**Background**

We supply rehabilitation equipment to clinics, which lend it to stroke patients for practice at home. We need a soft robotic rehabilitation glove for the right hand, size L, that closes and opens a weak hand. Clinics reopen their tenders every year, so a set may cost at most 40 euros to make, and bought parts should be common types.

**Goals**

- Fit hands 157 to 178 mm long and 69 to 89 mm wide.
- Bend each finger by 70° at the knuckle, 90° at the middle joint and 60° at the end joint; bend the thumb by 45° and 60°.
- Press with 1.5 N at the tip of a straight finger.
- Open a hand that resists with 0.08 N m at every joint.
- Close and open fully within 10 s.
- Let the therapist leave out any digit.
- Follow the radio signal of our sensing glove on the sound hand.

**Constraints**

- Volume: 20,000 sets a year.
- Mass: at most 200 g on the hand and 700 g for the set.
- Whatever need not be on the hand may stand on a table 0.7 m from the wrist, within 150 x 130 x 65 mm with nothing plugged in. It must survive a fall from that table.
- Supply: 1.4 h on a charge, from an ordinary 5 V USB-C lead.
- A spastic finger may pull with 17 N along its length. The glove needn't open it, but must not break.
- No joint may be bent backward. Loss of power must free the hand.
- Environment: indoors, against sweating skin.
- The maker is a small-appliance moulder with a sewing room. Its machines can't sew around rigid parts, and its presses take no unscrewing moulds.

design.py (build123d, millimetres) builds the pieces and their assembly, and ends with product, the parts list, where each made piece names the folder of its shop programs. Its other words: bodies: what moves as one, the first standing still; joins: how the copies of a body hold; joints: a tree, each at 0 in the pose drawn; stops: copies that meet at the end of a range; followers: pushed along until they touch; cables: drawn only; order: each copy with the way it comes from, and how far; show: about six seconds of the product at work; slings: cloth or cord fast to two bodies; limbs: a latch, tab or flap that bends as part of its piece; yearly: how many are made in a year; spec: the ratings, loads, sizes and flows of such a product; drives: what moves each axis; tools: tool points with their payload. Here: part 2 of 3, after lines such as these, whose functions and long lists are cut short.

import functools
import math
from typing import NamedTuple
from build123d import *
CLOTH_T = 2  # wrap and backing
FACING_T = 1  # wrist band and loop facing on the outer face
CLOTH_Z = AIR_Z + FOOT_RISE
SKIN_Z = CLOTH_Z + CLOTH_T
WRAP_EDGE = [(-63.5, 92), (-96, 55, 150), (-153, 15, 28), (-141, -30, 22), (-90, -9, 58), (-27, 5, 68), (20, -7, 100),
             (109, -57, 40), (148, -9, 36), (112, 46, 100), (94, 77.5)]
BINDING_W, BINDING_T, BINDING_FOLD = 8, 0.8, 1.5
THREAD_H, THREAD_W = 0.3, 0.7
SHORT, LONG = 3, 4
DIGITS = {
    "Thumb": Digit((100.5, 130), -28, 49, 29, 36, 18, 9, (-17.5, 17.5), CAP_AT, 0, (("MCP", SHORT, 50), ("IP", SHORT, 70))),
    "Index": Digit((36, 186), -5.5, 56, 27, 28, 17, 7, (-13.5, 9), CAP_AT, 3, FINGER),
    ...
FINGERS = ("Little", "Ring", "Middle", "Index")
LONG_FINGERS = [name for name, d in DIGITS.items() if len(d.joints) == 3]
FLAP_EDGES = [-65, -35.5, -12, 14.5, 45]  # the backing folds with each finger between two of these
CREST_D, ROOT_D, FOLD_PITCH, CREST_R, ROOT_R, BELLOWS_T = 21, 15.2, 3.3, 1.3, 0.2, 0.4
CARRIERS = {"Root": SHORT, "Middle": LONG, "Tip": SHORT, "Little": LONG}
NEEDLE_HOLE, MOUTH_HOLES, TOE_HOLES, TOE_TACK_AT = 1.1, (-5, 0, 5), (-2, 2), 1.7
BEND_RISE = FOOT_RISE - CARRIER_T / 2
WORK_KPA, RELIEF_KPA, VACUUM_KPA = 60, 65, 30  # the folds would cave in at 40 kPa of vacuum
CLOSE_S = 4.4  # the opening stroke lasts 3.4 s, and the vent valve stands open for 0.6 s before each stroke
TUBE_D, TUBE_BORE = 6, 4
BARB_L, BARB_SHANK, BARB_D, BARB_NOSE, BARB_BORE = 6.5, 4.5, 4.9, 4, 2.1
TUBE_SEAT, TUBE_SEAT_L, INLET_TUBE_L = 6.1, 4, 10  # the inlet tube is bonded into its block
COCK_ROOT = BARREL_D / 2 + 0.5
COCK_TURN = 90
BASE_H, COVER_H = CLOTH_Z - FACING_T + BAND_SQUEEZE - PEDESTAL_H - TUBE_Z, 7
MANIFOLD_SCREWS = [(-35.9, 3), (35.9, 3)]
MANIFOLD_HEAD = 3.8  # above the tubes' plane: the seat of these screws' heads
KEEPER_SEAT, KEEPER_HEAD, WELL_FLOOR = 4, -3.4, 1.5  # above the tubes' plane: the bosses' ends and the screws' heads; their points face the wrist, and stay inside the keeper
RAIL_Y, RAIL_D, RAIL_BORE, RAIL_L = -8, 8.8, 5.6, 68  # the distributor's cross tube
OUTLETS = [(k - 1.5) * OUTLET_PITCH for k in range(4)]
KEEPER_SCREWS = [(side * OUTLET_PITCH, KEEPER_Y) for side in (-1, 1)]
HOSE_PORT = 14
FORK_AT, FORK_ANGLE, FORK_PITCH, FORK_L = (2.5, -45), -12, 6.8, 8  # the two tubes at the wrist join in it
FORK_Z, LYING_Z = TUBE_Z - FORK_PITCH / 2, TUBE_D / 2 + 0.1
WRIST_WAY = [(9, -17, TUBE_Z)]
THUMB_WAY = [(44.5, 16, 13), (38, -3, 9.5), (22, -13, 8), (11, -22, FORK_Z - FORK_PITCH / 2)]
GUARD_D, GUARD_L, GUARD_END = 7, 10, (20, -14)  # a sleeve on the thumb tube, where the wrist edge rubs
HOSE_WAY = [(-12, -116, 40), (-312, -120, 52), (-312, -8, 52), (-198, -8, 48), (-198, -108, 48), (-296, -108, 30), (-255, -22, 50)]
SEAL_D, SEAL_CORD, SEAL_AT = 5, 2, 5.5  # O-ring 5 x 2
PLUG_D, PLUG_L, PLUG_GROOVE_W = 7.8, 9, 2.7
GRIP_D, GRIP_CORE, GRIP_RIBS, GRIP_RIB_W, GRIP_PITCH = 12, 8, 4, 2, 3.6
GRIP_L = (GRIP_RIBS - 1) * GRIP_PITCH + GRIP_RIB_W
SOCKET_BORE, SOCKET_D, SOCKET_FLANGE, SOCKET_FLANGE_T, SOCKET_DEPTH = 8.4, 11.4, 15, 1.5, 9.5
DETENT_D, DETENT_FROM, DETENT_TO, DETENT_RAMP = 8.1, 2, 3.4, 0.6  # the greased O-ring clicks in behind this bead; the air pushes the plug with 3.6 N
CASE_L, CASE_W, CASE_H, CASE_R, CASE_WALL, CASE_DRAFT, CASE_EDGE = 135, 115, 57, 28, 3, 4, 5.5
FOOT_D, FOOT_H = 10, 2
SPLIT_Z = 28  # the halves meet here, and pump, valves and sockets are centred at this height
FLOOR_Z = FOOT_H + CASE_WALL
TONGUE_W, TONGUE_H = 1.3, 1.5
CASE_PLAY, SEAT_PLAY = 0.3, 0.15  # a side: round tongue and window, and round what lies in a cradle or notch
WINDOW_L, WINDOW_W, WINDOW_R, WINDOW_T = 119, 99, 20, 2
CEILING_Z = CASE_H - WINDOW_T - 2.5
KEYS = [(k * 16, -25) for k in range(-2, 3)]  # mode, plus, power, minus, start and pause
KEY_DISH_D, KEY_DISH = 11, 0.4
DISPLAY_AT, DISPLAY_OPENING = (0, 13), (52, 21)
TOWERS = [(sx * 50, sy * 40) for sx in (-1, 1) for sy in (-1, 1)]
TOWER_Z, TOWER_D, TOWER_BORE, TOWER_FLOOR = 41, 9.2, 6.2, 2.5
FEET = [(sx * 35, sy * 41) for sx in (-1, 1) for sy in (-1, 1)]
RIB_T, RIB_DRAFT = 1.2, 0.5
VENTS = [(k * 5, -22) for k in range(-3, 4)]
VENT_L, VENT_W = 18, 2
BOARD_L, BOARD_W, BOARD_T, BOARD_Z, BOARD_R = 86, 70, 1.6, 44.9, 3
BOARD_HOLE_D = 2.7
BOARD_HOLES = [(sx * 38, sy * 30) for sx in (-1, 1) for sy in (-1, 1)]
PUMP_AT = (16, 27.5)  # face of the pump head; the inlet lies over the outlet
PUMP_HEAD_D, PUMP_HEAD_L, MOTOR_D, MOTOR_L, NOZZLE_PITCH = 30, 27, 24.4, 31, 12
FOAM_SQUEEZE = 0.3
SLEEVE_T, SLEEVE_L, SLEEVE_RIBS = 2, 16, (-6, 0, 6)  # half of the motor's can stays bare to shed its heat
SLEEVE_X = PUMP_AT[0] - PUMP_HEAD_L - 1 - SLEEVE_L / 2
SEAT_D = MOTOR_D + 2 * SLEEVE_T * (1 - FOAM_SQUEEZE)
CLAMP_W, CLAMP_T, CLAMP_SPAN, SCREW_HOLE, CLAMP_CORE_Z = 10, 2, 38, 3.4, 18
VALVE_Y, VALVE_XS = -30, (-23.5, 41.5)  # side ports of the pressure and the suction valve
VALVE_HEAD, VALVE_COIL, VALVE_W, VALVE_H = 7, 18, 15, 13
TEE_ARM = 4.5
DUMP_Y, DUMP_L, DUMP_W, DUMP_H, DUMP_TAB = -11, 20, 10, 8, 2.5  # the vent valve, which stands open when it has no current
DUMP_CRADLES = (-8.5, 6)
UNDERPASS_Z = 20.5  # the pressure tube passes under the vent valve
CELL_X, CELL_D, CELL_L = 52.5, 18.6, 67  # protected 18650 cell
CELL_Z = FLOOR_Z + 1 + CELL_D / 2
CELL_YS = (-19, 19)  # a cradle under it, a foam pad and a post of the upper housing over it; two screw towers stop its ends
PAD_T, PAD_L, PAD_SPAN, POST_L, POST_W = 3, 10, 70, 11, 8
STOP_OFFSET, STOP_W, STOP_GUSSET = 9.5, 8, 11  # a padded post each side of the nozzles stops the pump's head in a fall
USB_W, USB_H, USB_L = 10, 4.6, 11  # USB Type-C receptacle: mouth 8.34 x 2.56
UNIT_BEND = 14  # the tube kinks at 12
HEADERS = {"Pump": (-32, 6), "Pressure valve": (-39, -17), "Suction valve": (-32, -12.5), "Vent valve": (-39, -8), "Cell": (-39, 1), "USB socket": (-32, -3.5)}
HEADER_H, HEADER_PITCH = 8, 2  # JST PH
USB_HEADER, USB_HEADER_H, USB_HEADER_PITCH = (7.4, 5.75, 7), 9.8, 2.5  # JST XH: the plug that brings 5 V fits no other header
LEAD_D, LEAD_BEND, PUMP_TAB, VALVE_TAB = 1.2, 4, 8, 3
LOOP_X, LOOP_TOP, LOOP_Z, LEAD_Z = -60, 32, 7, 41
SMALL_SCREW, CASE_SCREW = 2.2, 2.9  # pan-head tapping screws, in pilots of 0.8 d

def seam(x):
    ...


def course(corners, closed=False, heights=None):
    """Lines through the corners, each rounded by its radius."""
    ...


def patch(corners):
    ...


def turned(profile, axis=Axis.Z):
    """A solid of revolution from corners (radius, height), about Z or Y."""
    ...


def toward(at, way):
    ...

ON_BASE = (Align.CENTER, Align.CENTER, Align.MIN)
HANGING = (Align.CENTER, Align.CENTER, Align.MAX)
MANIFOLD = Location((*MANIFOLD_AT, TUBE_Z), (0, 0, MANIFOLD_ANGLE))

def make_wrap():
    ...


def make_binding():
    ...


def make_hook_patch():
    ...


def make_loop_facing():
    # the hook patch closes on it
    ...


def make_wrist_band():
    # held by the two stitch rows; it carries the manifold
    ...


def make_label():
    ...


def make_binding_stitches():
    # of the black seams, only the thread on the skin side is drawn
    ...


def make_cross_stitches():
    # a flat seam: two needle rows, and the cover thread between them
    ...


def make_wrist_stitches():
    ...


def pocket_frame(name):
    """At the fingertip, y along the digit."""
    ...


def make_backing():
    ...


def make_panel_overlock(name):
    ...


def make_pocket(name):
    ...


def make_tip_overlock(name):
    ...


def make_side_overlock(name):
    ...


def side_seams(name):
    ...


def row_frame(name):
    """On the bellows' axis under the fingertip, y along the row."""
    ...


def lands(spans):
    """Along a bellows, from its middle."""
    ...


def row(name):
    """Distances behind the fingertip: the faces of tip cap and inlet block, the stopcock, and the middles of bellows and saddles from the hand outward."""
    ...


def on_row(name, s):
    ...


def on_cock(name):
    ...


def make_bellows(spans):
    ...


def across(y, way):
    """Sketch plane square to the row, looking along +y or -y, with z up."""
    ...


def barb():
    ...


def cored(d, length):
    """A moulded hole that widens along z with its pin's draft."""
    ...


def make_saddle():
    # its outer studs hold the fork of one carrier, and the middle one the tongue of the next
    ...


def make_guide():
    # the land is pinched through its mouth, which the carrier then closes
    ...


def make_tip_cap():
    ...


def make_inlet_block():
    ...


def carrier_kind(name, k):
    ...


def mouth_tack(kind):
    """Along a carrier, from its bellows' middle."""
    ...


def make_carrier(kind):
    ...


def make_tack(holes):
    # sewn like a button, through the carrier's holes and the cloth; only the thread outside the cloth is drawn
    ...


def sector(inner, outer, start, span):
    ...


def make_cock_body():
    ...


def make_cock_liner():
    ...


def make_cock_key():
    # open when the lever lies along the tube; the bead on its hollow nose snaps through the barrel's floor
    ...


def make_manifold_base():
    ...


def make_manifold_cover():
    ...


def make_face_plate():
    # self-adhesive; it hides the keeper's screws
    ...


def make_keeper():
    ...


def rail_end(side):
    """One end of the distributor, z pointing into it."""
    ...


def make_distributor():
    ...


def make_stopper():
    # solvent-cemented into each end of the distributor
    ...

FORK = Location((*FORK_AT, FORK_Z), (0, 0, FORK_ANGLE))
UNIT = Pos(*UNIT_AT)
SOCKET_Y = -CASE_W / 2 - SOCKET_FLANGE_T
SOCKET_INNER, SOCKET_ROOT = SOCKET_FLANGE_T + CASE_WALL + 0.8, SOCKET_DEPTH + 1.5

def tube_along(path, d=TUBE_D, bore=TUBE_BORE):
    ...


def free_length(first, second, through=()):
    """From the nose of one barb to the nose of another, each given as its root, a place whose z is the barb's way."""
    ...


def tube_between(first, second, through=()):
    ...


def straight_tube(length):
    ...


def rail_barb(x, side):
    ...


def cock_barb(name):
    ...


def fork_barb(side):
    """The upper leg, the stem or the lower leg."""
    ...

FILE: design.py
def make_fork():
    with BuildPart() as fork:
        with BuildSketch(across(0, -1)):
            SlotCenterToCenter(FORK_PITCH, TUBE_D, rotation=90)
        extrude(amount=FORK_L)
        with BuildSketch(across(-2, -1)):
            SlotCenterToCenter(FORK_PITCH, 3, rotation=90)
        extrude(amount=FORK_L - 4, mode=Mode.SUBTRACT)
        with Locations([FORK.inverse() * fork_barb(side) for side in (1, 0, -1)]):
            add(barb())
            with Locations((0, 0, -3)):
                add(cored(BARB_BORE, BARB_L + 3), mode=Mode.SUBTRACT)
    return fork.part


def make_branch_tube(name):
    if name == "Thumb":
        return tube_between(cock_barb(name), fork_barb(-1), THUMB_WAY)
    return tube_between(cock_barb(name), rail_barb(OUTLETS[FINGERS.index(name)], 1))


def make_tube_guard():
    path = free_length(cock_barb("Thumb"), fork_barb(-1), THUMB_WAY)
    end = min(range(100), key=lambda k: math.dist(tuple(path @ (k / 100))[:2], GUARD_END)) / 100
    return tube_along(path.trim(end - GUARD_L / path.length, end), GUARD_D, TUBE_D)


def make_wrist_tube():
    return tube_between(rail_barb(HOSE_PORT, -1), fork_barb(1), WRIST_WAY)


def make_hose():
    start, end = fork_barb(0).position, (UNIT * Pos(0, SOCKET_Y - GRIP_L, SPLIT_Z)).position
    droop = (fork_barb(0) * Pos(0, 0, 2 * BARB_L)).position
    heights = [start.Z, droop.Z, *[LYING_Z] * (len(HOSE_WAY) - 1), end.Z, end.Z]
    return tube_along(course([(start.X, start.Y), (droop.X, droop.Y, 60), *HOSE_WAY, (end.X, end.Y)], heights=heights))


def make_hose_plug():
    rib_line = ((GRIP_CORE / 2, -0.1), (GRIP_D / 2, 0.1), (GRIP_D / 2, GRIP_RIB_W - 0.1), (GRIP_CORE / 2, GRIP_RIB_W + 0.1))
    ribs = [(r, y + k * GRIP_PITCH - GRIP_L) for k in range(GRIP_RIBS) for r, y in rib_line]
    near, far = SEAL_AT - PLUG_GROOVE_W / 2, SEAL_AT + PLUG_GROOVE_W / 2
    with BuildPart() as plug:
        add(turned([(0, -GRIP_L), (GRIP_CORE / 2, -GRIP_L), *ribs[1:-1], (PLUG_D / 2, 0), (PLUG_D / 2, near), (SEAL_D / 2, near), (SEAL_D / 2, far), (PLUG_D / 2, far),
                    (PLUG_D / 2, PLUG_L - 1), (PLUG_D / 2 - 0.5, PLUG_L), (0, PLUG_L)], Axis.Y))
        with Locations(across(-GRIP_L, -1)):
            add(barb())
        with Locations(across(-GRIP_L / 2, 1), across(-GRIP_L / 2, -1)):
            add(cored(BARB_BORE, GRIP_L + PLUG_L), mode=Mode.SUBTRACT)
    return plug.part


# ---------------------------------------------------------------- pump unit
CLAMP_SCREWS = [(SLEEVE_X, PUMP_AT[1] + side * CLAMP_SPAN / 2) for side in (-1, 1)]
PUMP_STOPS = [(PUMP_AT[0] + PAD_T, PUMP_AT[1] + side * STOP_OFFSET) for side in (-1, 1)]
VALVE_FRONT, VALVE_BACK = VALVE_HEAD / 2, -VALVE_HEAD / 2 - VALVE_COIL
VALVE_SIDE = VALVE_H / 2 - 1


def oblong(length, width, radius):
    return patch([(sx * length / 2, sy * width / 2, radius) for sx, sy in ((-1, -1), (1, -1), (1, 1), (-1, 1))])


def case_outline(inset=0.0):
    return oblong(CASE_L - 2 * inset, CASE_W - 2 * inset, CASE_R - inset)


def case_room(way):
    depth = (SPLIT_Z - FLOOR_Z, CEILING_Z - SPLIT_Z)[way > 0]
    with BuildPart() as room:
        extrude(Pos(0, 0, SPLIT_Z) * case_outline(CASE_WALL), amount=way * depth, taper=CASE_DRAFT)
        fillet(room.edges().group_by(Axis.Z)[-1 if way > 0 else 0], CASE_EDGE - CASE_WALL)
    return room.part


def case_notches(reach=2 * CASE_WALL):
    """Seats of the air socket and the charging socket, half in each housing."""
    with BuildPart() as notches:
        with Locations(toward((0, 1.5 * CASE_WALL - CASE_W / 2, SPLIT_Z), (0, -1, 0))):
            Cylinder(SOCKET_D / 2 + SEAT_PLAY, reach, align=ON_BASE)
        with BuildSketch(Plane.YZ.offset(CASE_L / 2 - 1.5 * CASE_WALL)):
            with Locations((0, SPLIT_Z)):
                SlotOverall(USB_W + 2 * SEAT_PLAY, USB_H + 2 * SEAT_PLAY)
        extrude(amount=reach)
    return notches.part


def rib(at, size, top):
    """A rib that stands on the lower housing's floor."""
    with BuildPart() as wall:
        with BuildSketch(Plane.XY.offset(FLOOR_Z - 0.5)):
            with Locations(at):
                Rectangle(*size)
        extrude(amount=top - FLOOR_Z + 0.5, taper=RIB_DRAFT)
    return wall.part


def make_lower_housing():
    thick = RIB_T + 0.3
    with BuildPart() as housing:
        extrude(Pos(0, 0, SPLIT_Z) * case_outline(), amount=FOOT_H - SPLIT_Z, taper=CASE_DRAFT)
        fillet(housing.edges().group_by(Axis.Z)[0], CASE_EDGE)
        add(case_room(-1), mode=Mode.SUBTRACT)
        with BuildSketch(Plane.XY.offset(SPLIT_Z)):
            add(case_outline(CASE_WALL - TONGUE_W))
            add(case_outline(CASE_WALL), mode=Mode.SUBTRACT)
            with Locations((0, -CASE_W / 2), (CASE_L / 2, 0)):
                Rectangle(SOCKET_FLANGE + 2, SOCKET_FLANGE + 2, mode=Mode.SUBTRACT)
        extrude(amount=TONGUE_H)
        add(case_notches(), mode=Mode.SUBTRACT)
        for x in SLEEVE_RIBS:
            add(rib((SLEEVE_X + x, PUMP_AT[1]), (thick, SEAT_D + 6), SPLIT_Z - 4))
        with Locations(toward((SLEEVE_X, PUMP_AT[1], SPLIT_Z), (1, 0, 0))):
            Cylinder(SEAT_D / 2, SLEEVE_L, mode=Mode.SUBTRACT)
        for x in VALVE_XS:
            for behind in (7, 17):
                add(rib((x - behind, VALVE_Y), (thick, VALVE_W + 4.6), SPLIT_Z))
            extrude(Pos(x - 12, VALVE_Y, SPLIT_Z - VALVE_H / 2) * oblong(14, VALVE_W + 2 * SEAT_PLAY, SEAT_PLAY), amount=VALVE_H, taper=-RIB_DRAFT, mode=Mode.SUBTRACT)
        for x, y in PUMP_STOPS:
            add(rib((x + thick / 2, y), (thick, STOP_W), SPLIT_Z + PAD_L / 2))
            gusset = rib((x + 1 + STOP_GUSSET / 2, y), (STOP_GUSSET, thick), SPLIT_Z + PAD_L / 2)
            add(split(gusset, Plane(origin=(x + STOP_GUSSET, y, FLOOR_Z), z_dir=(SPLIT_Z, 0, STOP_GUSSET - 2)), keep=Keep.BOTTOM, mode=Mode.PRIVATE))
        for y in DUMP_CRADLES:
            add(rib((0, y), (DUMP_W + 4.6, thick), SPLIT_Z))
        extrude(Pos(0, DUMP_Y + DUMP_L / 2, SPLIT_Z - DUMP_H / 2) * oblong(DUMP_W + 2 * SEAT_PLAY, DUMP_L, SEAT_PLAY), amount=DUMP_H, taper=-RIB_DRAFT, mode=Mode.SUBTRACT)
        for y in CELL_YS:
            add(rib((CELL_X - 1, y), (CELL_D, thick), CELL_Z - 4))
        with Locations(toward((CELL_X, 0, CELL_Z + SEAT_PLAY), (0, 1, 0))):
            Cylinder(CELL_D / 2 + SEAT_PLAY, CELL_L, mode=Mode.SUBTRACT)
        with Locations(CLAMP_SCREWS):
            add(turned([(0, FLOOR_Z - 1), (3.7, FLOOR_Z - 1), (3.2, SPLIT_Z - 1), (0, SPLIT_Z - 1)]))
            add(turned([(0, FOOT_H), (2.2, FOOT_H), (1.9, CLAMP_CORE_Z),
                        (0.4 * CASE_SCREW, CLAMP_CORE_Z), (0.4 * CASE_SCREW, SPLIT_Z), (0, SPLIT_Z)]), mode=Mode.SUBTRACT)
        with Locations(TOWERS):
            add(turned([(0, FLOOR_Z - 1), (TOWER_D / 2 + 0.5, FLOOR_Z - 1), (TOWER_D / 2, TOWER_Z), (0, TOWER_Z)]))
            add(turned([(0, FOOT_H), (TOWER_BORE / 2 + 0.5, FOOT_H), (TOWER_BORE / 2, TOWER_Z - TOWER_FLOOR),
                        (SCREW_HOLE / 2, TOWER_Z - TOWER_FLOOR), (SCREW_HOLE / 2, TOWER_Z), (0, TOWER_Z)]), mode=Mode.SUBTRACT)
        # the valves breathe through these slots
        with BuildSketch(Plane.XY.offset(FOOT_H)):
            with Locations(VENTS):
                SlotOverall(VENT_L, VENT_W, rotation=90)
        extrude(amount=CASE_WALL, mode=Mode.SUBTRACT)
    return housing.part


def screw_boss(screw, end):
    """Hangs from the upper housing's ceiling."""
    return turned([(0.4 * screw - 0.08, CEILING_Z + 1), (0.4 * screw + 0.05, end + 0.5), (0.5 * screw, end), (1.1 * screw, end), (1.1 * screw + 0.2, CEILING_Z + 1)])


def board_pilots():
    """The board screws' holes go on into the ceiling."""
    return [Pos(x, y, CEILING_Z) * Solid.make_cylinder(0.4 * SMALL_SCREW - 0.08, 1) for x, y in BOARD_HOLES]


def cell_post(y):
    """A cross of ribs that hangs from the ceiling and presses a pad onto the cell."""
    with BuildPart() as post:
        for size in ((POST_L, RIB_T + 0.4), (RIB_T + 0.4, POST_W)):
            with BuildSketch(Plane.XY.offset(CEILING_Z + 0.5)):
                with Locations((CELL_X, y)):
                    Rectangle(*size)
            extrude(amount=CELL_Z + CELL_D / 2 - CEILING_Z, taper=RIB_DRAFT)
        with Locations(toward((CELL_X, y, CELL_Z), (0, 1, 0))):
            Cylinder(CELL_D / 2 + PAD_T * (1 - FOAM_SQUEEZE), PAD_L, mode=Mode.SUBTRACT)
    return post.part


def case_rebate():
    """Takes the lower housing's tongue."""
    with BuildPart() as rebate:
        extrude(Pos(0, 0, SPLIT_Z) * case_outline(CASE_WALL - TONGUE_W - CASE_PLAY), amount=TONGUE_H + CASE_PLAY)
    return rebate.part


def make_upper_housing():
    with BuildPart() as housing:
        extrude(Pos(0, 0, SPLIT_Z) * case_outline(), amount=CASE_H - SPLIT_Z, taper=CASE_DRAFT)
        fillet(housing.edges().group_by(Axis.Z)[-1], CASE_EDGE)
        add(case_room(1), mode=Mode.SUBTRACT)
        add(case_rebate(), mode=Mode.SUBTRACT)
        add(case_notches(), mode=Mode.SUBTRACT)
        with BuildSketch(Plane.XY.offset(CASE_H)):
            RectangleRounded(WINDOW_L + 2 * CASE_PLAY, WINDOW_W + 2 * CASE_PLAY, WINDOW_R + CASE_PLAY)
        extrude(amount=-WINDOW_T, mode=Mode.SUBTRACT)
        with BuildSketch(Plane.XY.offset(CASE_H)):
            with Locations(DISPLAY_AT):
                RectangleRounded(*DISPLAY_OPENING, 1)
        extrude(amount=CEILING_Z - CASE_H, mode=Mode.SUBTRACT)
        with Locations(TOWERS):
            add(screw_boss(CASE_SCREW, TOWER_Z))
        with Locations(BOARD_HOLES):
            add(screw_boss(SMALL_SCREW, BOARD_Z + BOARD_T))
        add(board_pilots(), mode=Mode.SUBTRACT)
        add([cell_post(y) for y in CELL_YS])
    return housing.part


def make_window():
    # smoked, so that only the lit display shows through
    with BuildPart() as window:
        with BuildSketch():
            RectangleRounded(WINDOW_L, WINDOW_W, WINDOW_R)
        extrude(amount=WINDOW_T, taper=1)
        with Locations([(x, y, WINDOW_T) for x, y in KEYS]):
            Cone(KEY_DISH_D / 2 - 1, KEY_DISH_D / 2, KEY_DISH, align=HANGING, mode=Mode.SUBTRACT)
    return window.part


def clamp_section():
    half, bow = CLAMP_SPAN / 2 + 4, SEAT_D / 2
    with BuildSketch() as section:
        Circle(bow + CLAMP_T)
        with Locations((0, -1)):
            Rectangle(2 * half, 2 * half, align=(Align.CENTER, Align.MAX), mode=Mode.SUBTRACT)
        with Locations((0, -1)):
            Rectangle(2 * half, CLAMP_T + 0.5, align=(Align.CENTER, Align.MIN))
        Circle(bow, mode=Mode.SUBTRACT)
    return section.face()


def make_pump_clamp():
    with BuildPart() as clamp:
        for way in (1, -1):
            extrude(Plane.YZ * clamp_section(), amount=way * CLAMP_W / 2, taper=1)
        with Locations((0, -CLAMP_SPAN / 2), (0, CLAMP_SPAN / 2)):
            Cylinder(SCREW_HOLE / 2, 4 * CLAMP_T, mode=Mode.SUBTRACT)
    return clamp.part


def make_air_socket():
    flange, body, seat, bore = SOCKET_FLANGE / 2, SOCKET_D / 2, SOCKET_BORE / 2, BARB_BORE / 2
    back, end = SOCKET_INNER + SOCKET_FLANGE_T, SOCKET_ROOT + BARB_L
    with BuildPart() as socket:
        add(turned([(0, 0), (flange - 0.5, 0), (flange, 0.5), (flange, SOCKET_FLANGE_T), (body, SOCKET_FLANGE_T), (body, SOCKET_INNER),
                    (flange, SOCKET_INNER), (flange, back), (body, back), (body - 0.1, SOCKET_ROOT), (0, SOCKET_ROOT)], Axis.Y))
        with Locations(across(SOCKET_ROOT, 1)):
            add(barb())
        add(turned([(0, 0), (seat + 0.6, 0), (DETENT_D / 2, DETENT_FROM), (DETENT_D / 2, DETENT_TO), (seat, DETENT_TO + DETENT_RAMP),
                    (seat, SOCKET_DEPTH), (bore, SOCKET_DEPTH), (bore, end), (0, end)], Axis.Y), mode=Mode.SUBTRACT)
    return socket.part


def make_board():
    with BuildPart() as board:
        with BuildSketch():
            RectangleRounded(BOARD_L, BOARD_W, BOARD_R)
            with Locations(BOARD_HOLES):
                Circle(BOARD_HOLE_D / 2, mode=Mode.SUBTRACT)
        extrude(amount=BOARD_T)
    return board.part


def make_pump():
    end, motor, head = -PUMP_HEAD_L - MOTOR_L, MOTOR_D / 2, PUMP_HEAD_D / 2
    with BuildPart() as pump:
        with Locations(Plane.YZ):
            add(turned([(0, end - 1.5), (3, end - 1.5), (3, end), (motor - 0.8, end), (motor, end + 0.8), (motor, -PUMP_HEAD_L),
                        (head, -PUMP_HEAD_L), (head, -9), (head - 0.5, -9), (head - 0.5, -8), (head, -8), (head, -1), (head - 1, 0), (0, 0)]))
        for side in (-1, 1):
            with Locations(toward((0, 0, side * NOZZLE_PITCH / 2), (1, 0, 0))):
                add(barb())
                Cylinder(BARB_BORE / 2, 2 * BARB_L, mode=Mode.SUBTRACT)
            with Locations((end - 1.5, 0, side * PUMP_TAB)):
                Box(3, 2, 0.5)
    return pump.part


def make_pump_sleeve():
    with BuildPart() as sleeve:
        with BuildSketch(Plane.YZ):
            Circle(MOTOR_D / 2 + SLEEVE_T)
            Circle(MOTOR_D / 2, mode=Mode.SUBTRACT)
        extrude(amount=SLEEVE_L / 2, both=True)
    return sleeve.part


def make_solenoid_valve():
    # common port at the side, normally shut port at the head, normally open port behind the coil
    with BuildPart() as valve:
        with Locations((VALVE_BACK + VALVE_COIL / 2, 0, 0)):
            Box(VALVE_COIL, VALVE_W, VALVE_H)
            Box(VALVE_COIL - 3, VALVE_W - 2.4, VALVE_H, mode=Mode.SUBTRACT)
            Cylinder(VALVE_H / 2 - 0.5, VALVE_COIL, rotation=(0, 90, 0))
        Box(VALVE_HEAD, 2 * VALVE_SIDE, 2 * VALVE_SIDE)
        with Locations([(VALVE_BACK + 0.75, side * VALVE_TAB, VALVE_H / 2) for side in (-1, 1)]):
            Box(0.6, 1.6, 2, align=ON_BASE)
        with Locations(toward((VALVE_FRONT, 0, 0), (1, 0, 0)), toward((VALVE_BACK, 0, 0), (-1, 0, 0)), toward((0, VALVE_SIDE, 0), (0, 1, 0))):
            add(barb())
            Cylinder(BARB_BORE / 2, 2 * BARB_L, mode=Mode.SUBTRACT)
        with Locations((VALVE_BACK / 2, 0, 0)):
            Cylinder(BARB_BORE / 2, 2 - VALVE_BACK, rotation=(0, 90, 0), mode=Mode.SUBTRACT)
    return valve.part


def make_vent_valve():
    # its port is at the head; it breathes out through the coil
    with BuildPart() as valve:
        with Locations((0, DUMP_L / 2, 0)):
            Box(DUMP_W, DUMP_L, DUMP_H)
            with Locations((0, 1.5, 0)):
                Box(DUMP_W - 2, DUMP_L - 7, DUMP_H, mode=Mode.SUBTRACT)
            Cylinder(DUMP_H / 2 - 0.3, DUMP_L, rotation=(90, 0, 0))
        with Locations([(side * DUMP_TAB, DUMP_L - 1, DUMP_H / 2) for side in (-1, 1)]):
            Box(1.6, 0.6, 2, align=ON_BASE)
        with Locations(across(0, -1)):
            add(barb())
            Cylinder(BARB_BORE / 2, 2 * BARB_L, mode=Mode.SUBTRACT)
    return valve.part


def make_relief_tee():
    with BuildPart() as tee:
        add(turned([(0, -4), (TEE_ARM - 0.5, -4), (TEE_ARM - 0.5, 4), (5, 4), (5, 11), (4, 12), (1, 12), (1, 10), (0, 10)]))
        with Locations([toward((0, 0, 0), way) for way in ((1, 0, 0), (-1, 0, 0), (0, 1, 0), (0, -1, 0))]):
            Cylinder(TUBE_D / 2, TEE_ARM, align=ON_BASE)
            with Locations((0, 0, TEE_ARM)):
                add(barb())
        Cylinder(BARB_BORE / 2 + 0.1, 2 * (TEE_ARM + BARB_L), rotation=(0, 90, 0), mode=Mode.SUBTRACT)
        Cylinder(BARB_BORE / 2, 2 * (TEE_ARM + BARB_L), rotation=(90, 0, 0), mode=Mode.SUBTRACT)
    return tee.part


def make_pressure_tube():
    (x, y), outlet, under = PUMP_AT, -NOZZLE_PITCH / 2, UNDERPASS_Z - SPLIT_Z
    turn, back, port = x + BARB_L + UNIT_BEND, y - 2 * UNIT_BEND - 0.5, Vector(VALVE_XS[0], VALVE_Y + VALVE_SIDE)
    bend = course([(x, y), (turn, y, UNIT_BEND), (turn, back, UNIT_BEND), (1 - DUMP_W / 2, back)], heights=[outlet, outlet, under, under])
    nose, ease = port + Vector(0, BARB_L), 0.85 * UNIT_BEND
    rise = Edge.make_bezier(bend @ 1, bend @ 1 - Vector(ease, 0), nose + Vector(0, ease), nose)
    return tube_along(Wire([*bend.edges(), rise, Edge.make_line(rise @ 1, port)]))


def make_suction_tube():
    (x, y), high, port = PUMP_AT, NOZZLE_PITCH / 2, VALVE_Y + VALVE_SIDE
    corners = [(x, y), (VALVE_XS[1], y, UNIT_BEND + 3), (VALVE_XS[1], port + 2 * BARB_L, 2 * UNIT_BEND), (VALVE_XS[1], port)]
    return tube_along(course(corners, heights=[high, high, 0, 0]))


def make_cell():
    with BuildPart() as cell:
        Cylinder(CELL_D / 2, CELL_L, rotation=(90, 0, 0))
        fillet(cell.edges().filter_by(GeomType.CIRCLE), 1)
    return cell.part


def make_cell_pad():
    with BuildPart() as pad:
        extrude(Plane.XZ * sector(CELL_D / 2, CELL_D / 2 + PAD_T, 90 - PAD_SPAN / 2, PAD_SPAN), amount=PAD_L / 2, both=True)
    return pad.part


def make_pump_pad():
    with BuildPart() as pad:
        Box(PAD_T, STOP_W - 1, PAD_L, align=(Align.MAX, Align.CENTER, Align.CENTER))
    return pad.part


def make_usb_socket():
    with BuildPart() as socket:
        for start, length, more in ((0, -USB_L, 0), (0, 1, 3), (-CASE_WALL - 0.6, -1.2, 3)):
            with BuildSketch(Plane.YZ.offset(start)):
                SlotOverall(USB_W + more, USB_H + more)
            extrude(amount=length)
        with BuildSketch(Plane.YZ.offset(1)):
            SlotOverall(8.34, 2.56)
            Rectangle(6.7, 0.7, mode=Mode.SUBTRACT)
        extrude(amount=-6.5, mode=Mode.SUBTRACT)
    return socket.part


def make_header(poles):
    with BuildPart() as header:
        Box((poles + 1) * HEADER_PITCH, 4.5, HEADER_H - 2, align=HANGING)
        Box((poles + 1) * HEADER_PITCH - 1, 3.4, HEADER_H, align=HANGING)
        with Locations((0, -2.25, -2)):
            Box(1.2, 1, HEADER_H - 3, align=HANGING)
    return header.part


def make_usb_header():
    with BuildPart() as header:
        Box(*USB_HEADER, align=HANGING)
        Box(5.7, 4.1, USB_HEADER_H, align=HANGING)
    return header.part


def make_foot():
    return turned([(0, -FOOT_H), (0.42 * FOOT_D, -FOOT_H), (FOOT_D / 2, 0), (0, 0)])

# ---------------------------------------------------------------- standard parts
def make_tapping_screw(d, length):
    head, high = {SMALL_SCREW: (4.2, 1.83), CASE_SCREW: (5.5, 2.41)}[d]
    with BuildPart() as screw:
        add(turned([(0, -length), (0.1 * d, -length), (d / 2, -length + 0.8 * d), (d / 2, 0), (head / 2, 0), (head / 2, 0.58 * high), (head / 3, high), (0, high)]))
        with Locations((0, 0, high)):
            for angle in (0, 90):
                Box(0.5 * head, 0.12 * head, 0.55 * high, rotation=(0, 0, angle), align=HANGING, mode=Mode.SUBTRACT)
    return screw.part


def make_o_ring():
    with BuildPart() as ring:
        Torus((SEAL_D + SEAL_CORD) / 2, SEAL_CORD / 2)
    return ring.part


BELLOWS = [(name, k, spans) for name, d in DIGITS.items() for k, (_, spans, _) in enumerate(d.joints)]
SADDLES = [(name, k) for name, d in DIGITS.items() for k in range(len(d.joints) - 1)]
GUIDES = [(name, k, y) for name, k, spans in BELLOWS for y in lands(spans)]


def carried(kind):
    """The bellows that lie on a kind of carrier."""
    return [(name, k) for name, k, _ in BELLOWS if carrier_kind(name, k) == kind]


def on_bellows(name, k, y=0.0):
    return on_row(name, row(name)["bends"][k] - y)


if __name__ == "__main__":
    skin, cloth = Pos(0, 0, SKIN_Z), Pos(0, 0, CLOTH_Z)
    pockets = {name: cloth * pocket_frame(name) for name in DIGITS}
    bellows = {spans: make_bellows(spans) for spans in (SHORT, LONG)}
    saddle, guide, tip_cap, inlet_block, cock_body, cock_key = make_saddle(), make_guide(), make_tip_cap(), make_inlet_block(), make_cock_body(), make_cock_key()
    carriers, sides = {kind: make_carrier(kind) for kind in CARRIERS}, {name: make_side_overlock(name) for name in DIGITS}
    toe_tack, span_tack, inlet_tube, cock_liner = make_tack(TOE_HOLES), make_tack(MOUTH_HOLES), straight_tube(INLET_TUBE_L), make_cock_liner()
    air = UNIT * Pos(0, 0, SPLIT_Z)
    valve, foot, header, stopper, pad, pump_pad = make_solenoid_valve(), make_foot(), make_header(2), make_stopper(), make_cell_pad(), make_pump_pad()
    case_screw, small_screw, keeper_screw = make_tapping_screw(CASE_SCREW, 13), make_tapping_screw(SMALL_SCREW, 8), make_tapping_screw(SMALL_SCREW, 13)
    valve_tube = straight_tube(VALVE_XS[1] + VALVE_BACK - TEE_ARM)
    assembly = Compound(children=[
        cloth * make_wrap(),  # Wrap-1
        cloth * make_binding(),  # Binding-1
        skin * make_hook_patch(),  # Hook patch-1
        Pos(0, 0, CLOTH_Z - FACING_T) * make_loop_facing(),  # Loop facing-1
        Pos(0, 0, CLOTH_Z - FACING_T) * make_wrist_band(),  # Wrist band-1
        Pos(0, 0, SKIN_Z + THREAD_H) * make_label(),  # Size label-1
        Pos(0, 0, SKIN_Z + BINDING_T) * make_binding_stitches(),  # Binding stitches-1
        skin * make_cross_stitches(),  # Cross stitches-1
        skin * make_wrist_stitches(),  # Wrist stitches-1
        cloth * make_backing(),  # Backing-1
        cloth * make_panel_overlock("Thumb"),  # Thumb panel overlock-1
        pockets["Thumb"] * make_pocket("Thumb"),  # Thumb pocket-1
        *[place * sides["Thumb"] for place in side_seams("Thumb")],  # Thumb side overlock
        pockets["Thumb"] * make_tip_overlock("Thumb"),  # Thumb tip overlock-1
        make_branch_tube("Thumb"),  # Thumb tube-1
        cloth * make_panel_overlock("Index"),  # Index panel overlock-1
        pockets["Index"] * make_pocket("Index"),  # Index pocket-1
        *[place * sides["Index"] for place in side_seams("Index")],  # Index side overlock
        pockets["Index"] * make_tip_overlock("Index"),  # Index tip overlock-1
        make_branch_tube("Index"),  # Index tube-1
        cloth * make_panel_overlock("Middle"),  # Middle panel overlock-1
        pockets["Middle"] * make_pocket("Middle"),  # Middle pocket-1
        *[place * sides["Middle"] for place in side_seams("Middle")],  # Middle side overlock
        pockets["Middle"] * make_tip_overlock("Middle"),  # Middle tip overlock-1
        make_branch_tube("Middle"),  # Middle tube-1
        cloth * make_panel_overlock("Ring"),  # Ring panel overlock-1
        pockets["Ring"] * make_pocket("Ring"),  # Ring pocket-1
        *[place * sides["Ring"] for place in side_seams("Ring")],  # Ring side overlock
        pockets["Ring"] * make_tip_overlock("Ring"),  # Ring tip overlock-1
        make_branch_tube("Ring"),  # Ring tube-1
        cloth * make_panel_overlock("Little"),  # Little panel overlock-1
        pockets["Little"] * make_pocket("Little"),  # Little pocket-1
        *[place * sides["Little"] for place in side_seams("Little")],  # Little side overlock
        pockets["Little"] * make_tip_overlock("Little"),  # Little tip overlock-1
        make_branch_tube("Little"),  # Little tube-1
        make_tube_guard(),  # Tube guard-1
        *[on_bellows(*at) * carriers["Root"] for at in carried("Root")],  # Root carrier
        *[on_bellows(*at) * carriers["Middle"] for at in carried("Middle")],  # Middle carrier
        *[on_bellows(*at) * carriers["Tip"] for at in carried("Tip")],  # Tip carrier
        *[on_bellows(*at) * carriers["Little"] for at in carried("Little")],  # Little carrier
        *[on_bellows(name, 1, mouth_tack(carrier_kind(name, 1))) * span_tack for name in DIGITS],  # Mouth tack
        *[on_bellows(name, k) * bellows[SHORT] for name, k, spans in BELLOWS if spans == SHORT],  # Short bellows
        *[on_bellows(name, k) * bellows[LONG] for name, k, spans in BELLOWS if spans == LONG],  # Long bellows
        *[on_bellows(*at) * guide for at in GUIDES],  # Guide
        *[on_row(name, row(name)["saddles"][k]) * saddle for name, k in SADDLES],  # Saddle
        *[on_row(name, d.cap) * tip_cap for name, d in DIGITS.items()],  # Tip cap
        *[on_row(name, TOE_TACK_AT) * toe_tack for name in DIGITS],  # Toe tack
        *[on_row(name, row(name)["inlet"]) * inlet_block for name in DIGITS],  # Inlet block
        *[on_cock(name) * Pos(0, COCK_ROOT) * inlet_tube for name in DIGITS],  # Inlet tube
        *[on_cock(name) * cock_body for name in DIGITS],  # Stopcock body
        *[on_cock(name) * cock_liner for name in DIGITS],  # Stopcock liner
        *[on_cock(name) * cock_key for name in DIGITS],  # Stopcock key
        MANIFOLD * make_manifold_base(),  # Manifold base-1
        MANIFOLD * make_manifold_cover(),  # Manifold cover-1
        MANIFOLD * Pos(0, RAIL_Y) * make_distributor(),  # Distributor-1
        *[MANIFOLD * Pos(0, RAIL_Y) * rail_end(side) * stopper for side in (1, -1)],  # Distributor stopper
        *[MANIFOLD * Pos(x, y, MANIFOLD_HEAD) * small_screw for x, y in MANIFOLD_SCREWS],  # Manifold screw
        MANIFOLD * make_keeper(),  # Manifold keeper-1
        *[MANIFOLD * Pos(x, y, KEEPER_HEAD) * Rot(180, 0, 0) * keeper_screw for x, y in KEEPER_SCREWS],  # Keeper screw
        MANIFOLD * Pos(0, 0, -COVER_H) * make_face_plate(),  # Face plate-1
        make_wrist_tube(),  # Wrist tube-1
        FORK * make_fork(),  # Fork-1
        make_hose(),  # Hose-1
        UNIT * Pos(0, SOCKET_Y, SPLIT_Z) * make_hose_plug(),  # Hose plug-1
        UNIT * toward((0, SOCKET_Y + SEAL_AT, SPLIT_Z), (0, 1, 0)) * make_o_ring(),  # Plug seal-1
        UNIT * make_lower_housing(),  # Lower housing-1
        UNIT * make_upper_housing(),  # Upper housing-1
        UNIT * Pos(0, 0, CASE_H - WINDOW_T) * make_window(),  # Window-1
        UNIT * Pos(0, 0, BOARD_Z) * make_board(),  # Control board-1
        air * Pos(*PUMP_AT) * make_pump(),  # Pump-1
        air * Pos(SLEEVE_X, PUMP_AT[1]) * make_pump_sleeve(),  # Pump sleeve-1
        air * Pos(SLEEVE_X, PUMP_AT[1]) * make_pump_clamp(),  # Pump clamp-1
        *[air * Pos(x, y) * pump_pad for x, y in PUMP_STOPS],  # Pump pad
        *[air * Pos(x, VALVE_Y) * valve for x in VALVE_XS],  # Solenoid valve
        air * Pos(0, DUMP_Y) * make_vent_valve(),  # Vent valve-1
        air * Pos(0, VALVE_Y + TEE_ARM) * straight_tube(DUMP_Y - VALVE_Y - TEE_ARM),  # Vent tube-1
        air * Pos(0, VALVE_Y) * make_relief_tee(),  # Relief tee-1
        air * Pos(0, SOCKET_Y) * make_air_socket(),  # Air socket-1
        air * make_pressure_tube(),  # Pressure tube-1
        air * make_suction_tube(),  # Suction tube-1
        *[air * Pos(side * TEE_ARM, VALVE_Y) * Rot(0, 0, -90 * side) * valve_tube for side in (-1, 1)],  # Valve tube
        air * Pos(0, SOCKET_Y + SOCKET_ROOT) * straight_tube(VALVE_Y - TEE_ARM - SOCKET_Y - SOCKET_ROOT),  # Socket tube-1
        UNIT * Pos(CELL_X, 0, CELL_Z) * make_cell(),  # Cell-1
        *[UNIT * Pos(CELL_X, y, CELL_Z) * pad for y in CELL_YS],  # Cell pad
        air * Pos(CASE_L / 2, 0) * make_usb_socket(),  # USB socket-1
        *[UNIT * Pos(*at, BOARD_Z) * Rot(0, 0, 90) * header for name, at in HEADERS.items() if name not in ("Cell", "USB socket")],  # Header
        UNIT * Pos(*HEADERS["Cell"], BOARD_Z) * Rot(0, 0, 90) * make_header(3),  # Cell header-1
        UNIT * Pos(*HEADERS["USB socket"], BOARD_Z) * Rot(0, 0, 90) * make_usb_header(),  # USB header-1
        *[UNIT * Pos(x, y, BOARD_Z) * Rot(180, 0, 0) * small_screw for x, y in BOARD_HOLES],  # Board screw
        *[UNIT * Pos(x, y, TOWER_Z - TOWER_FLOOR) * Rot(180, 0, 0) * case_screw for x, y in TOWERS],  # Case screw
        *[air * Pos(x, y, CLAMP_T - 0.5) * case_screw for x, y in CLAMP_SCREWS],  # Clamp screw
        *[UNIT * Pos(x, y, FOOT_H) * foot for x, y in FEET],  # Foot
    ])


# ---------------------------------------------------------------- the product
def made(name, material, finish, **more):
    return {name: {"folder": name.lower().replace(" ", "_"), "material": material, "finish": finish, **more}}


def bought(name, what, material, finish, **more):
    return {name: {"bought": what, "material": material, "finish": finish, **more}}


def air_tube(name):
    return bought(name, "silicone air tube 6 x 4, 70 Shore A, cut to length", "silicone", MILKY, tube=TUBE_D)


def glove_tube(name):
    # it holds on a barb with about 50 N, three times the plug's pull
    return bought(name, "polyurethane air tube 6 x 4, 85 Shore A, cut to length", "TPU", "black rubber", tube=TUBE_D)


def thread(name, finish):
    return bought(name, "polyester sewing thread Tex 40", "fabric", finish)


def link(name, k):
    """The body beyond a digit's joint k; the hand lies before the first."""
    return f"{name} {(('proximal', 'distal'), ('proximal', 'middle', 'distal'))[name in LONG_FINGERS][k]}".lower() if k >= 0 else "hand"


def joint(name, k):
    return f"{name.lower()} {DIGITS[name].joints[k][0]}"


def nth(piece, name):
    return f"{piece}-{list(DIGITS).index(name) + 1}"


def bellows_at(name, k):
    spans = DIGITS[name].joints[k][1]
    return f"{'Short' if spans == SHORT else 'Long'} bellows-{[b[:2] for b in BELLOWS if b[2] == spans].index((name, k)) + 1}"


def guides_at(name, k):
    """The guides on a digit's bellows k, each with its distance beyond the middle."""
    return {f"Guide-{n}": y for n, (*on, y) in enumerate(GUIDES, 1) if on == [name, k]}


def carrier_at(name, k):
    kind = carrier_kind(name, k)
    return f"{kind} carrier-{carried(kind).index((name, k)) + 1}"


def block_at(name, k):
    """The block beyond a digit's bellows k."""
    return nth("Inlet block", name) if k < 0 else f"Saddle-{SADDLES.index((name, k)) + 1}" if (name, k) in SADDLES else nth("Tip cap", name)


def group(name, steps, come, travel=30):
    """Built aside, then put in."""
    return [{"group": name, "steps": steps}, put(f"@{name}", come, travel)]


def point(place):
    return [round(v, 3) for v in place.position]


def way(place):
    return [round(v, 5) for v in place.direction]


def copies(piece, count):
    return [f"{piece}-{k + 1}" for k in range(count)]


def put(names, come=None, travel=30, **more):
    return {"put": [names] if isinstance(names, str) else names, **({"from": come, "travel": travel} if come else {}), **more}


def lead(finish, header, pole, onward):
    """One core from its plug under the board, round the loop by the left wall, and on to its terminal."""
    x, y = HEADERS[header]
    high, pitch = (USB_HEADER_H, USB_HEADER_PITCH) if header == "USB socket" else (HEADER_H, HEADER_PITCH)
    y, side, top = y + pole * pitch, LOOP_X + pole * pitch, LOOP_TOP + HEADER_H - high
    points = [(x, y, BOARD_Z - high), (x, y, top), (side, y, top), (side, y, LOOP_Z), *onward(side, y)]
    corners = [points[0][:2], *[(*p[:2], LEAD_BEND) for p in points[1:-1]], points[-1][:2]]
    edges = course(corners, heights=[p[2] for p in points]).order_edges()
    spots = [(edge @ 0, edge % 0) for edge in edges] + [(edges[-1] @ 1, edges[-1] % 1)]
    return {"d": LEAD_D, "finish": f"{finish} plastic", "through": [["hand", point(UNIT * Pos(at)), [round(v, 3) for v in heading]] for at, heading in spots]}


def leads():
    motor_end, socket_end, flank, reach = PUMP_AT[0] - PUMP_HEAD_L - MOTOR_L - 3, CASE_L / 2 - USB_L, CELL_X - CELL_D / 2, 2 * LEAD_BEND + 0.5
    pressure_x, suction_x = (x + VALVE_BACK + 0.75 for x in VALVE_XS)
    cores = []
    for finish, side in (("red", 1), ("black", -1)):
        brush, tab_y, tab_z = SPLIT_Z - side * PUMP_TAB, VALVE_Y + side * VALVE_TAB, SPLIT_Z + VALVE_H / 2 + 2
        high, vent_x, vent_y, riser = LEAD_Z + 1 - side, side * DUMP_TAB, DUMP_Y + DUMP_L - 1, VALVE_XS[1] - TUBE_D
        ways = {
            "Pump": lambda x, y: [(x, PUMP_AT[1], LOOP_Z), (x, PUMP_AT[1], brush), (motor_end, PUMP_AT[1], brush)],
            "Pressure valve": lambda x, y: [(x, tab_y, LOOP_Z), (x, tab_y, LEAD_Z), (pressure_x, tab_y, LEAD_Z), (pressure_x, tab_y, tab_z)],
            "Suction valve": lambda x, y: [(suction_x + side, y, LOOP_Z), (suction_x + side, y, high), (suction_x, tab_y, high), (suction_x, tab_y, tab_z)],
            "Vent valve": lambda x, y: [(side - DUMP_W, y, LOOP_Z), (side - DUMP_W, y - TUBE_D, SPLIT_Z - TUBE_D), (side - DUMP_W, y - TUBE_D, high),
                                        (vent_x, vent_y, high), (vent_x, vent_y, SPLIT_Z + DUMP_H / 2 + 2)],
            "USB socket": lambda x, y: [(riser, y, LOOP_Z), (riser, y, LEAD_Z), (socket_end - reach, side, LEAD_Z), (socket_end - reach, side, SPLIT_Z), (socket_end, side, SPLIT_Z)],
        }
        cores += [lead(finish, header, side / 2, onward) for header, onward in ways.items()]
    for finish, pole in (("red", 1), ("black", 0), ("white", -1)):
        turn, end = flank - reach - pole * HEADER_PITCH, CELL_L / 2 - 4 + pole * HEADER_PITCH
        cores.append(lead(finish, "Cell", pole, lambda x, y: [(turn, y, LOOP_Z), (turn, end, CELL_Z), (flank, end, CELL_Z)]))
    return cores


def pose(share, names=DIGITS):
    return {joint(name, k): round(share * flexion) for name in names for k, (_, _, flexion) in enumerate(DIGITS[name].joints)}


def torque(kpa):
    """N m of one bellows about its straight joint: 14.2 N on a lever of 11.6 mm at the working pressure. Its folds take up to 0.08 N m of that at full flexion."""
    crest, root = CREST_D - 2 * BELLOWS_T, ROOT_D - 2 * BELLOWS_T
    area = math.pi / 12 * (crest**2 + crest * root + root**2)
    return round(kpa * area * BEND_RISE / 1e6, 2)


def cocks(angle, names):
    return {f"{name.lower()} stopcock": angle for name in names}


UP, DOWN, LEFT, RIGHT, FORWARD, BACK = [0, 0, 1], [0, 0, -1], [-1, 0, 0], [1, 0, 0], [0, 1, 0], [0, -1, 0]
BLACK_CLOTH, BLUE_CLOTH, LOOP_CLOTH, BLACK_THREAD = "#26262a fabric", "#0c58f0 fabric", "#1e1e20 fabric", "#1c1d22 fabric"
BLACK, WHITE, BLUE, MILKY = "#161618 plastic", "#f0f0ec plastic", "#2446c8 plastic", "#dcdcd4 rubber"
ACETAL = "acetal (POM)"

pieces = {
    **made("Wrap", "fabric", BLACK_CLOTH),
    **made("Backing", "fabric", BLACK_CLOTH),
    **made("Loop facing", "fabric", LOOP_CLOTH),
    **made("Wrist band", "fabric", LOOP_CLOTH),
    **bought("Binding", "stretch binding tape 20 mm", "fabric", "#303138 fabric"),
    **bought("Hook patch", "moulded hook tape 50 mm, cut to shape", "PA6", "#2a2b30 plastic"),
    **bought("Size label", "woven size label", "fabric", "#2c2c30 fabric"),
    **thread("Binding stitches", BLACK_THREAD), **thread("Cross stitches", BLACK_THREAD), **thread("Wrist stitches", BLACK_THREAD),
    **thread("Toe tack", BLACK_THREAD), **thread("Mouth tack", BLACK_THREAD),
    **made("Short bellows", "PVC", BLACK, flexible=True), **made("Long bellows", "PVC", BLACK, flexible=True),
    **{name: piece for kind in CARRIERS for name, piece in made(f"{kind} carrier", "TPU", "#1550d8 rubber").items()},  # 95 Shore A
    **made("Guide", "ABS", BLACK), **made("Saddle", "ABS", BLACK), **made("Tip cap", "ABS", BLACK), **made("Inlet block", "ABS", BLACK),
    **made("Stopcock body", "PP", WHITE), **made("Stopcock liner", "rubber NBR", "black rubber"), **made("Stopcock key", "HDPE", WHITE),
    **made("Manifold base", "ABS", BLACK), **made("Manifold cover", "ABS", BLACK), **made("Manifold keeper", "PA6", BLACK), **made("Face plate", "PC", "#2c2e34 plastic"),
    **made("Distributor", "ABS", BLACK), **made("Distributor stopper", "ABS", BLACK),
    **glove_tube("Inlet tube"), **glove_tube("Wrist tube"), **glove_tube("Hose"),
    **bought("Tube guard", "heat-shrink sleeve 9 mm, cut to length", "TPE", "black rubber"),
    **bought("Fork", "barbed Y connector 4 mm with parallel legs", "PA6", BLACK),
    **made("Hose plug", ACETAL, BLACK),
    "Plug seal": {"bought": "ORING 5x2", "material": "rubber NBR"},
    **made("Lower housing", "ABS", BLUE), **made("Upper housing", "ABS", BLUE), **made("Window", "acrylic", "#121216 plastic"),
    **made("Pump clamp", "ABS", BLACK), **made("Air socket", ACETAL, BLACK), **made("Control board", "FR4", "green"),
    **bought("Pump", "diaphragm air pump with 370 motor and 30 mm head, 3.7 V 4.4 W, 4 L/min, +80 and -50 kPa", "steel DC01", "zinc steel", grams=74),
    **bought("Pump sleeve", "EPDM foam sleeve 24 x 2", "foam", "#3a3a3a foam"),
    **bought("Solenoid valve", "three-port solenoid air valve 0520, 3.7 V 0.9 W", "steel DC01", "zinc steel", grams=16),
    **bought("Relief tee", f"barbed cross 4 mm with two-way relief valve, +{RELIEF_KPA} and -{VACUUM_KPA} kPa", ACETAL, WHITE, grams=2),
    **bought("Vent valve", "normally open two-port solenoid air valve, 1 mm orifice, 3.7 V 0.3 W", "steel DC01", "zinc steel", grams=6),
    **air_tube("Pressure tube"), **air_tube("Suction tube"), **air_tube("Valve tube"), **air_tube("Socket tube"), **air_tube("Vent tube"),
    **bought("Cell", "lithium-ion pack 18650, 3.7 V 2600 mAh, with protection board and NTC thermistor 10k B3435", "PVC", "#3c8cd8 plastic", grams=48),
    **bought("Cell pad", "self-adhesive EPDM foam tape 10 x 3", "foam", "#3a3a3a foam"),
    **bought("Pump pad", "self-adhesive EPDM foam tape 10 x 3", "foam", "#3a3a3a foam"),
    **bought("USB socket", "USB-C panel socket 5 V 1 A, with its 5k1 resistors", "PA6", BLACK, grams=2),
    **bought("Header", "JST PH header and keyed plug, 2 poles, 2 A", "PA6", WHITE),
    **bought("Cell header", "JST PH header and keyed plug, 3 poles, 2 A", "PA6", WHITE),
    **bought("USB header", "JST XH header and keyed plug, 2 poles, 3 A", "PA6", WHITE),
    "Manifold screw": {"bought": "TAPPING 2.2x8"}, "Keeper screw": {"bought": "TAPPING 2.2x13"}, "Board screw": {"bought": "TAPPING 2.2x8"},
    "Case screw": {"bought": "TAPPING 2.9x13"}, "Clamp screw": {"bought": "TAPPING 2.9x13"},
    "Foot": {"bought": "FOOT 10x2"},
}
headers = copies("Header", len(HEADERS) - 2) + ["Cell header-1", "USB header-1"]
tube_ends = {
    "Wrist tube-1": ("Distributor-1", "Fork-1"), "Hose-1": ("Fork-1", "Hose plug-1"), "Socket tube-1": ("Air socket-1", "Relief tee-1"),
    "Valve tube-1": ("Relief tee-1", "Solenoid valve-1"), "Pressure tube-1": ("Solenoid valve-1", "Pump-1"),
    "Valve tube-2": ("Relief tee-1", "Solenoid valve-2"), "Suction tube-1": ("Solenoid valve-2", "Pump-1"),
    "Vent tube-1": ("Relief tee-1", "Vent valve-1"),
}
joins = [
    *[[copy, "Wrap-1", "sew"] for copy in ("Backing-1", "Binding-1", "Hook patch-1", "Loop facing-1", "Wrist band-1", "Cross stitches-1", "Wrist stitches-1")],
    ["Binding stitches-1", "Binding-1", "sew"], ["Size label-1", "Binding-1", "sew"], ["Cross stitches-1", "Backing-1", "sew"],
    ["Face plate-1", "Manifold cover-1", "glue"], ["Tube guard-1", "Thumb tube-1", "press"],
    *[[copy, "Distributor-1", "glue"] for copy in copies("Distributor stopper", 2)],
    ["Wrist tube-1", "Manifold cover-1", "clamp"],
    ["Plug seal-1", "Hose plug-1", "press"],
    ["Plug seal-1", "Air socket-1", "press"],
    ["Pump sleeve-1", "Pump-1", "glue"], ["Pump sleeve-1", "Pump clamp-1", "clamp"], ["Window-1", "Upper housing-1", "glue"],
    *[[copy, "Lower housing-1", "glue"] for copy in ["Vent valve-1", *copies("Solenoid valve", 2), *copies("Pump pad", 2), *copies("Foot", 4)]],
    *[[copy, other, how] for copy in copies("Cell pad", 2) for other, how in (("Cell-1", "glue"), ("Upper housing-1", "clamp"))],
    *[[copy, "Control board-1", "solder"] for copy in headers],
]
bodies, joints, drives, slings, stops, limbs, followers = {"hand": ["Wrap-1"]}, [], [], [], [], [], []
sewing = [put("Wrap-1"), put("Wrist band-1", DOWN), put("Loop facing-1", DOWN), put("Hook patch-1", UP), put("Wrist stitches-1", in_place="threaded"),
          put("Backing-1", UP), put("Cross stitches-1", in_place="threaded"),
          put("Size label-1", UP), put("Binding-1", in_place="wound"),  # folded over the edge as it is sewn
          put("Binding stitches-1", in_place="threaded")]
closing, actuators = [], {}

for name, d in DIGITS.items():
    last = len(d.joints) - 1
    along, behind, aside = (way(axis) for axis in (row_frame(name).y_axis, -row_frame(name).y_axis, row_frame(name).x_axis))
    pivots = [lands(SHORT)[-1], *[0] * last]  # the knuckle lies under the first bellows' outer guide, the other joints under the middles of theirs
    hinges = [point(on_bellows(name, k, y) * Pos(0, 0, BEND_RISE)) for k, y in enumerate(pivots)]
    pocket, edge, tip = (f"{name} {piece}-1" for piece in ("pocket", "panel overlock", "tip overlock"))
    sides, flap, toe, tack = copies(f"{name} side overlock", 2), f"{name.lower()} flap", nth("Toe tack", name), nth("Mouth tack", name)

    # its row of bellows, each on its carrier; necks and lands are bonded with polyurethane adhesive
    steps, clips = [put(block_at(name, -1))], []
    sewing += [put(pocket, UP), put(edge, in_place="threaded")]
    for k, (_, _, flexion) in enumerate(d.joints):
        folds, carrier, block, guides = bellows_at(name, k), carrier_at(name, k), block_at(name, k), guides_at(name, k)
        near, far = [guide for guide, y in guides.items() if y <= pivots[k]], [guide for guide, y in guides.items() if y > pivots[k]] + [block]
        bodies[link(name, k - 1)] += [folds, *near]
        bodies[link(name, k)] = far
        bodies[link(name, k if k else -1)].append(carrier)  # it folds at the joint, and goes with the end that lies on the wrap or toward the fingertip
        joints.append({"name": joint(name, k), "type": "hinge", "on": link(name, k - 1), "moves": link(name, k), "range": [0, flexion], "flexes": folds, "at": hinges[k], "axis": aside})
        stops.append({"joint": joint(name, k), "at": 0, "between": [far[0], near[-1]]})
        slings.append([carrier, link(name, k - 1), link(name, k)])
        drives.append({"joint": joint(name, k), "by": [folds, block], "rated": torque(WORK_KPA), "peak": torque(RELIEF_KPA), "speed": round(flexion / CLOSE_S)})
        for holder in (block_at(name, k - 1), block, *guides):
            joins += [[folds, holder, "glue"], [holder, carrier, "snap"]]
        # hot-melt film bonds the carrier's whole face, but for the backing's narrow necks, where the cloth must gather
        joins += [[carrier, cloth, "glue"] for cloth in ([pocket] if k else ["Wrap-1", "Backing-1"])]
        sewing.append(put(carrier, DOWN))
        steps += [put(folds, along), put(block, along)]
        clips += [put(guide, DOWN) for guide in guides]

    # its stopcock and tubes
    cock, liner, key = (nth(f"Stopcock {piece}", name) for piece in ("body", "liner", "key"))
    inlet, branch, turn, lever = nth("Inlet tube", name), f"{name} tube-1", f"{name.lower()} stopcock", f"{name.lower()} key"
    pieces |= glove_tube(f"{name} tube")
    bodies[lever] = [key]
    joints.append({"name": turn, "type": "hinge", "on": "hand", "moves": lever, "range": [0, COCK_TURN], "holds_by": [key, liner], "at": point(on_cock(name)), "axis": UP})
    stops += [{"joint": turn, "at": at, "between": [key, cock]} for at in (0, COCK_TURN)]
    joins += [[key, cock, "snap"], [liner, cock, "press"], [inlet, block_at(name, -1), "glue"], [inlet, cock, "press"]]
    tube_ends[branch] = (cock, "Distributor-1" if name in FINGERS else "Fork-1")
    actuators[name] = [*steps, *clips, put(inlet, behind), *group(turn, [put(cock), put(liner, DOWN), put(key, DOWN)], behind)]

    # its pocket folds between the backing and the tip cap, and the backing folds with the first saddle
    pieces |= {**made(f"{name} pocket", "fabric", BLUE_CLOTH, inside=BLACK_CLOTH), **thread(f"{name} panel overlock", "#2f6fd0 fabric"),
               **thread(f"{name} side overlock", "#1a3f9c fabric"), **thread(f"{name} tip overlock", "#1a3f9c fabric")}
    bodies[link(name, last - 1)] += [pocket, *sides, tack]
    bodies[link(name, last)] += [tip, toe]
    slings.append([pocket, flap if name in FINGERS else "hand", link(name, last)])
    joins += [[edge, "Backing-1", "sew"], *[[other, pocket, "sew"] for other in (flap if name in FINGERS else "Backing-1", *sides, tip, toe, tack)],
              *[[stitches, carrier_at(name, last), "sew"] for stitches in (toe, tip)], [tack, carrier_at(name, 1), "sew"]]
    sewing.append(put([toe, tack], in_place="threaded"))
    closing.append(put([*sides, tip], in_place="threaded"))
    if name in FINGERS:
        k = FINGERS.index(name)
        box = [[FLAP_EDGES[k], max(hinges[0][1], seam(FLAP_EDGES[k])[1] + 0.5 if k else WRAP_EDGE[0][1] + 1), -1], [FLAP_EDGES[k + 1], d.tip[1], CLOTH_T + 1]]
        limbs.append({"name": flap, "of": "Backing-1", "box": box, "at": hinges[0], "axis": aside, "range": [0, d.joints[0][2]], "with": [edge]})
        followers.append({"joint": flap, "between": [flap, block_at(name, 0)], "toward": -1})

joins += [[tube, end, "press"] for tube, ends in tube_ends.items() for end in ends]

# the tubes go onto the open distributor, and the housing closes round them
rail = [put("Distributor-1"), put("Distributor stopper-1", RIGHT), put("Distributor stopper-2", LEFT),
        *[put(f"{name} tube-1", FORWARD) for name in FINGERS], put("Wrist tube-1", BACK)]
manifold = [put("Manifold cover-1"), *group("rail", rail, UP), put("Manifold base-1", UP), put(copies("Manifold screw", 2), UP)]
harness = [*manifold, *[step for name in FINGERS for step in group(f"{name} actuator", actuators[name], way(row_frame(name).y_axis))]]
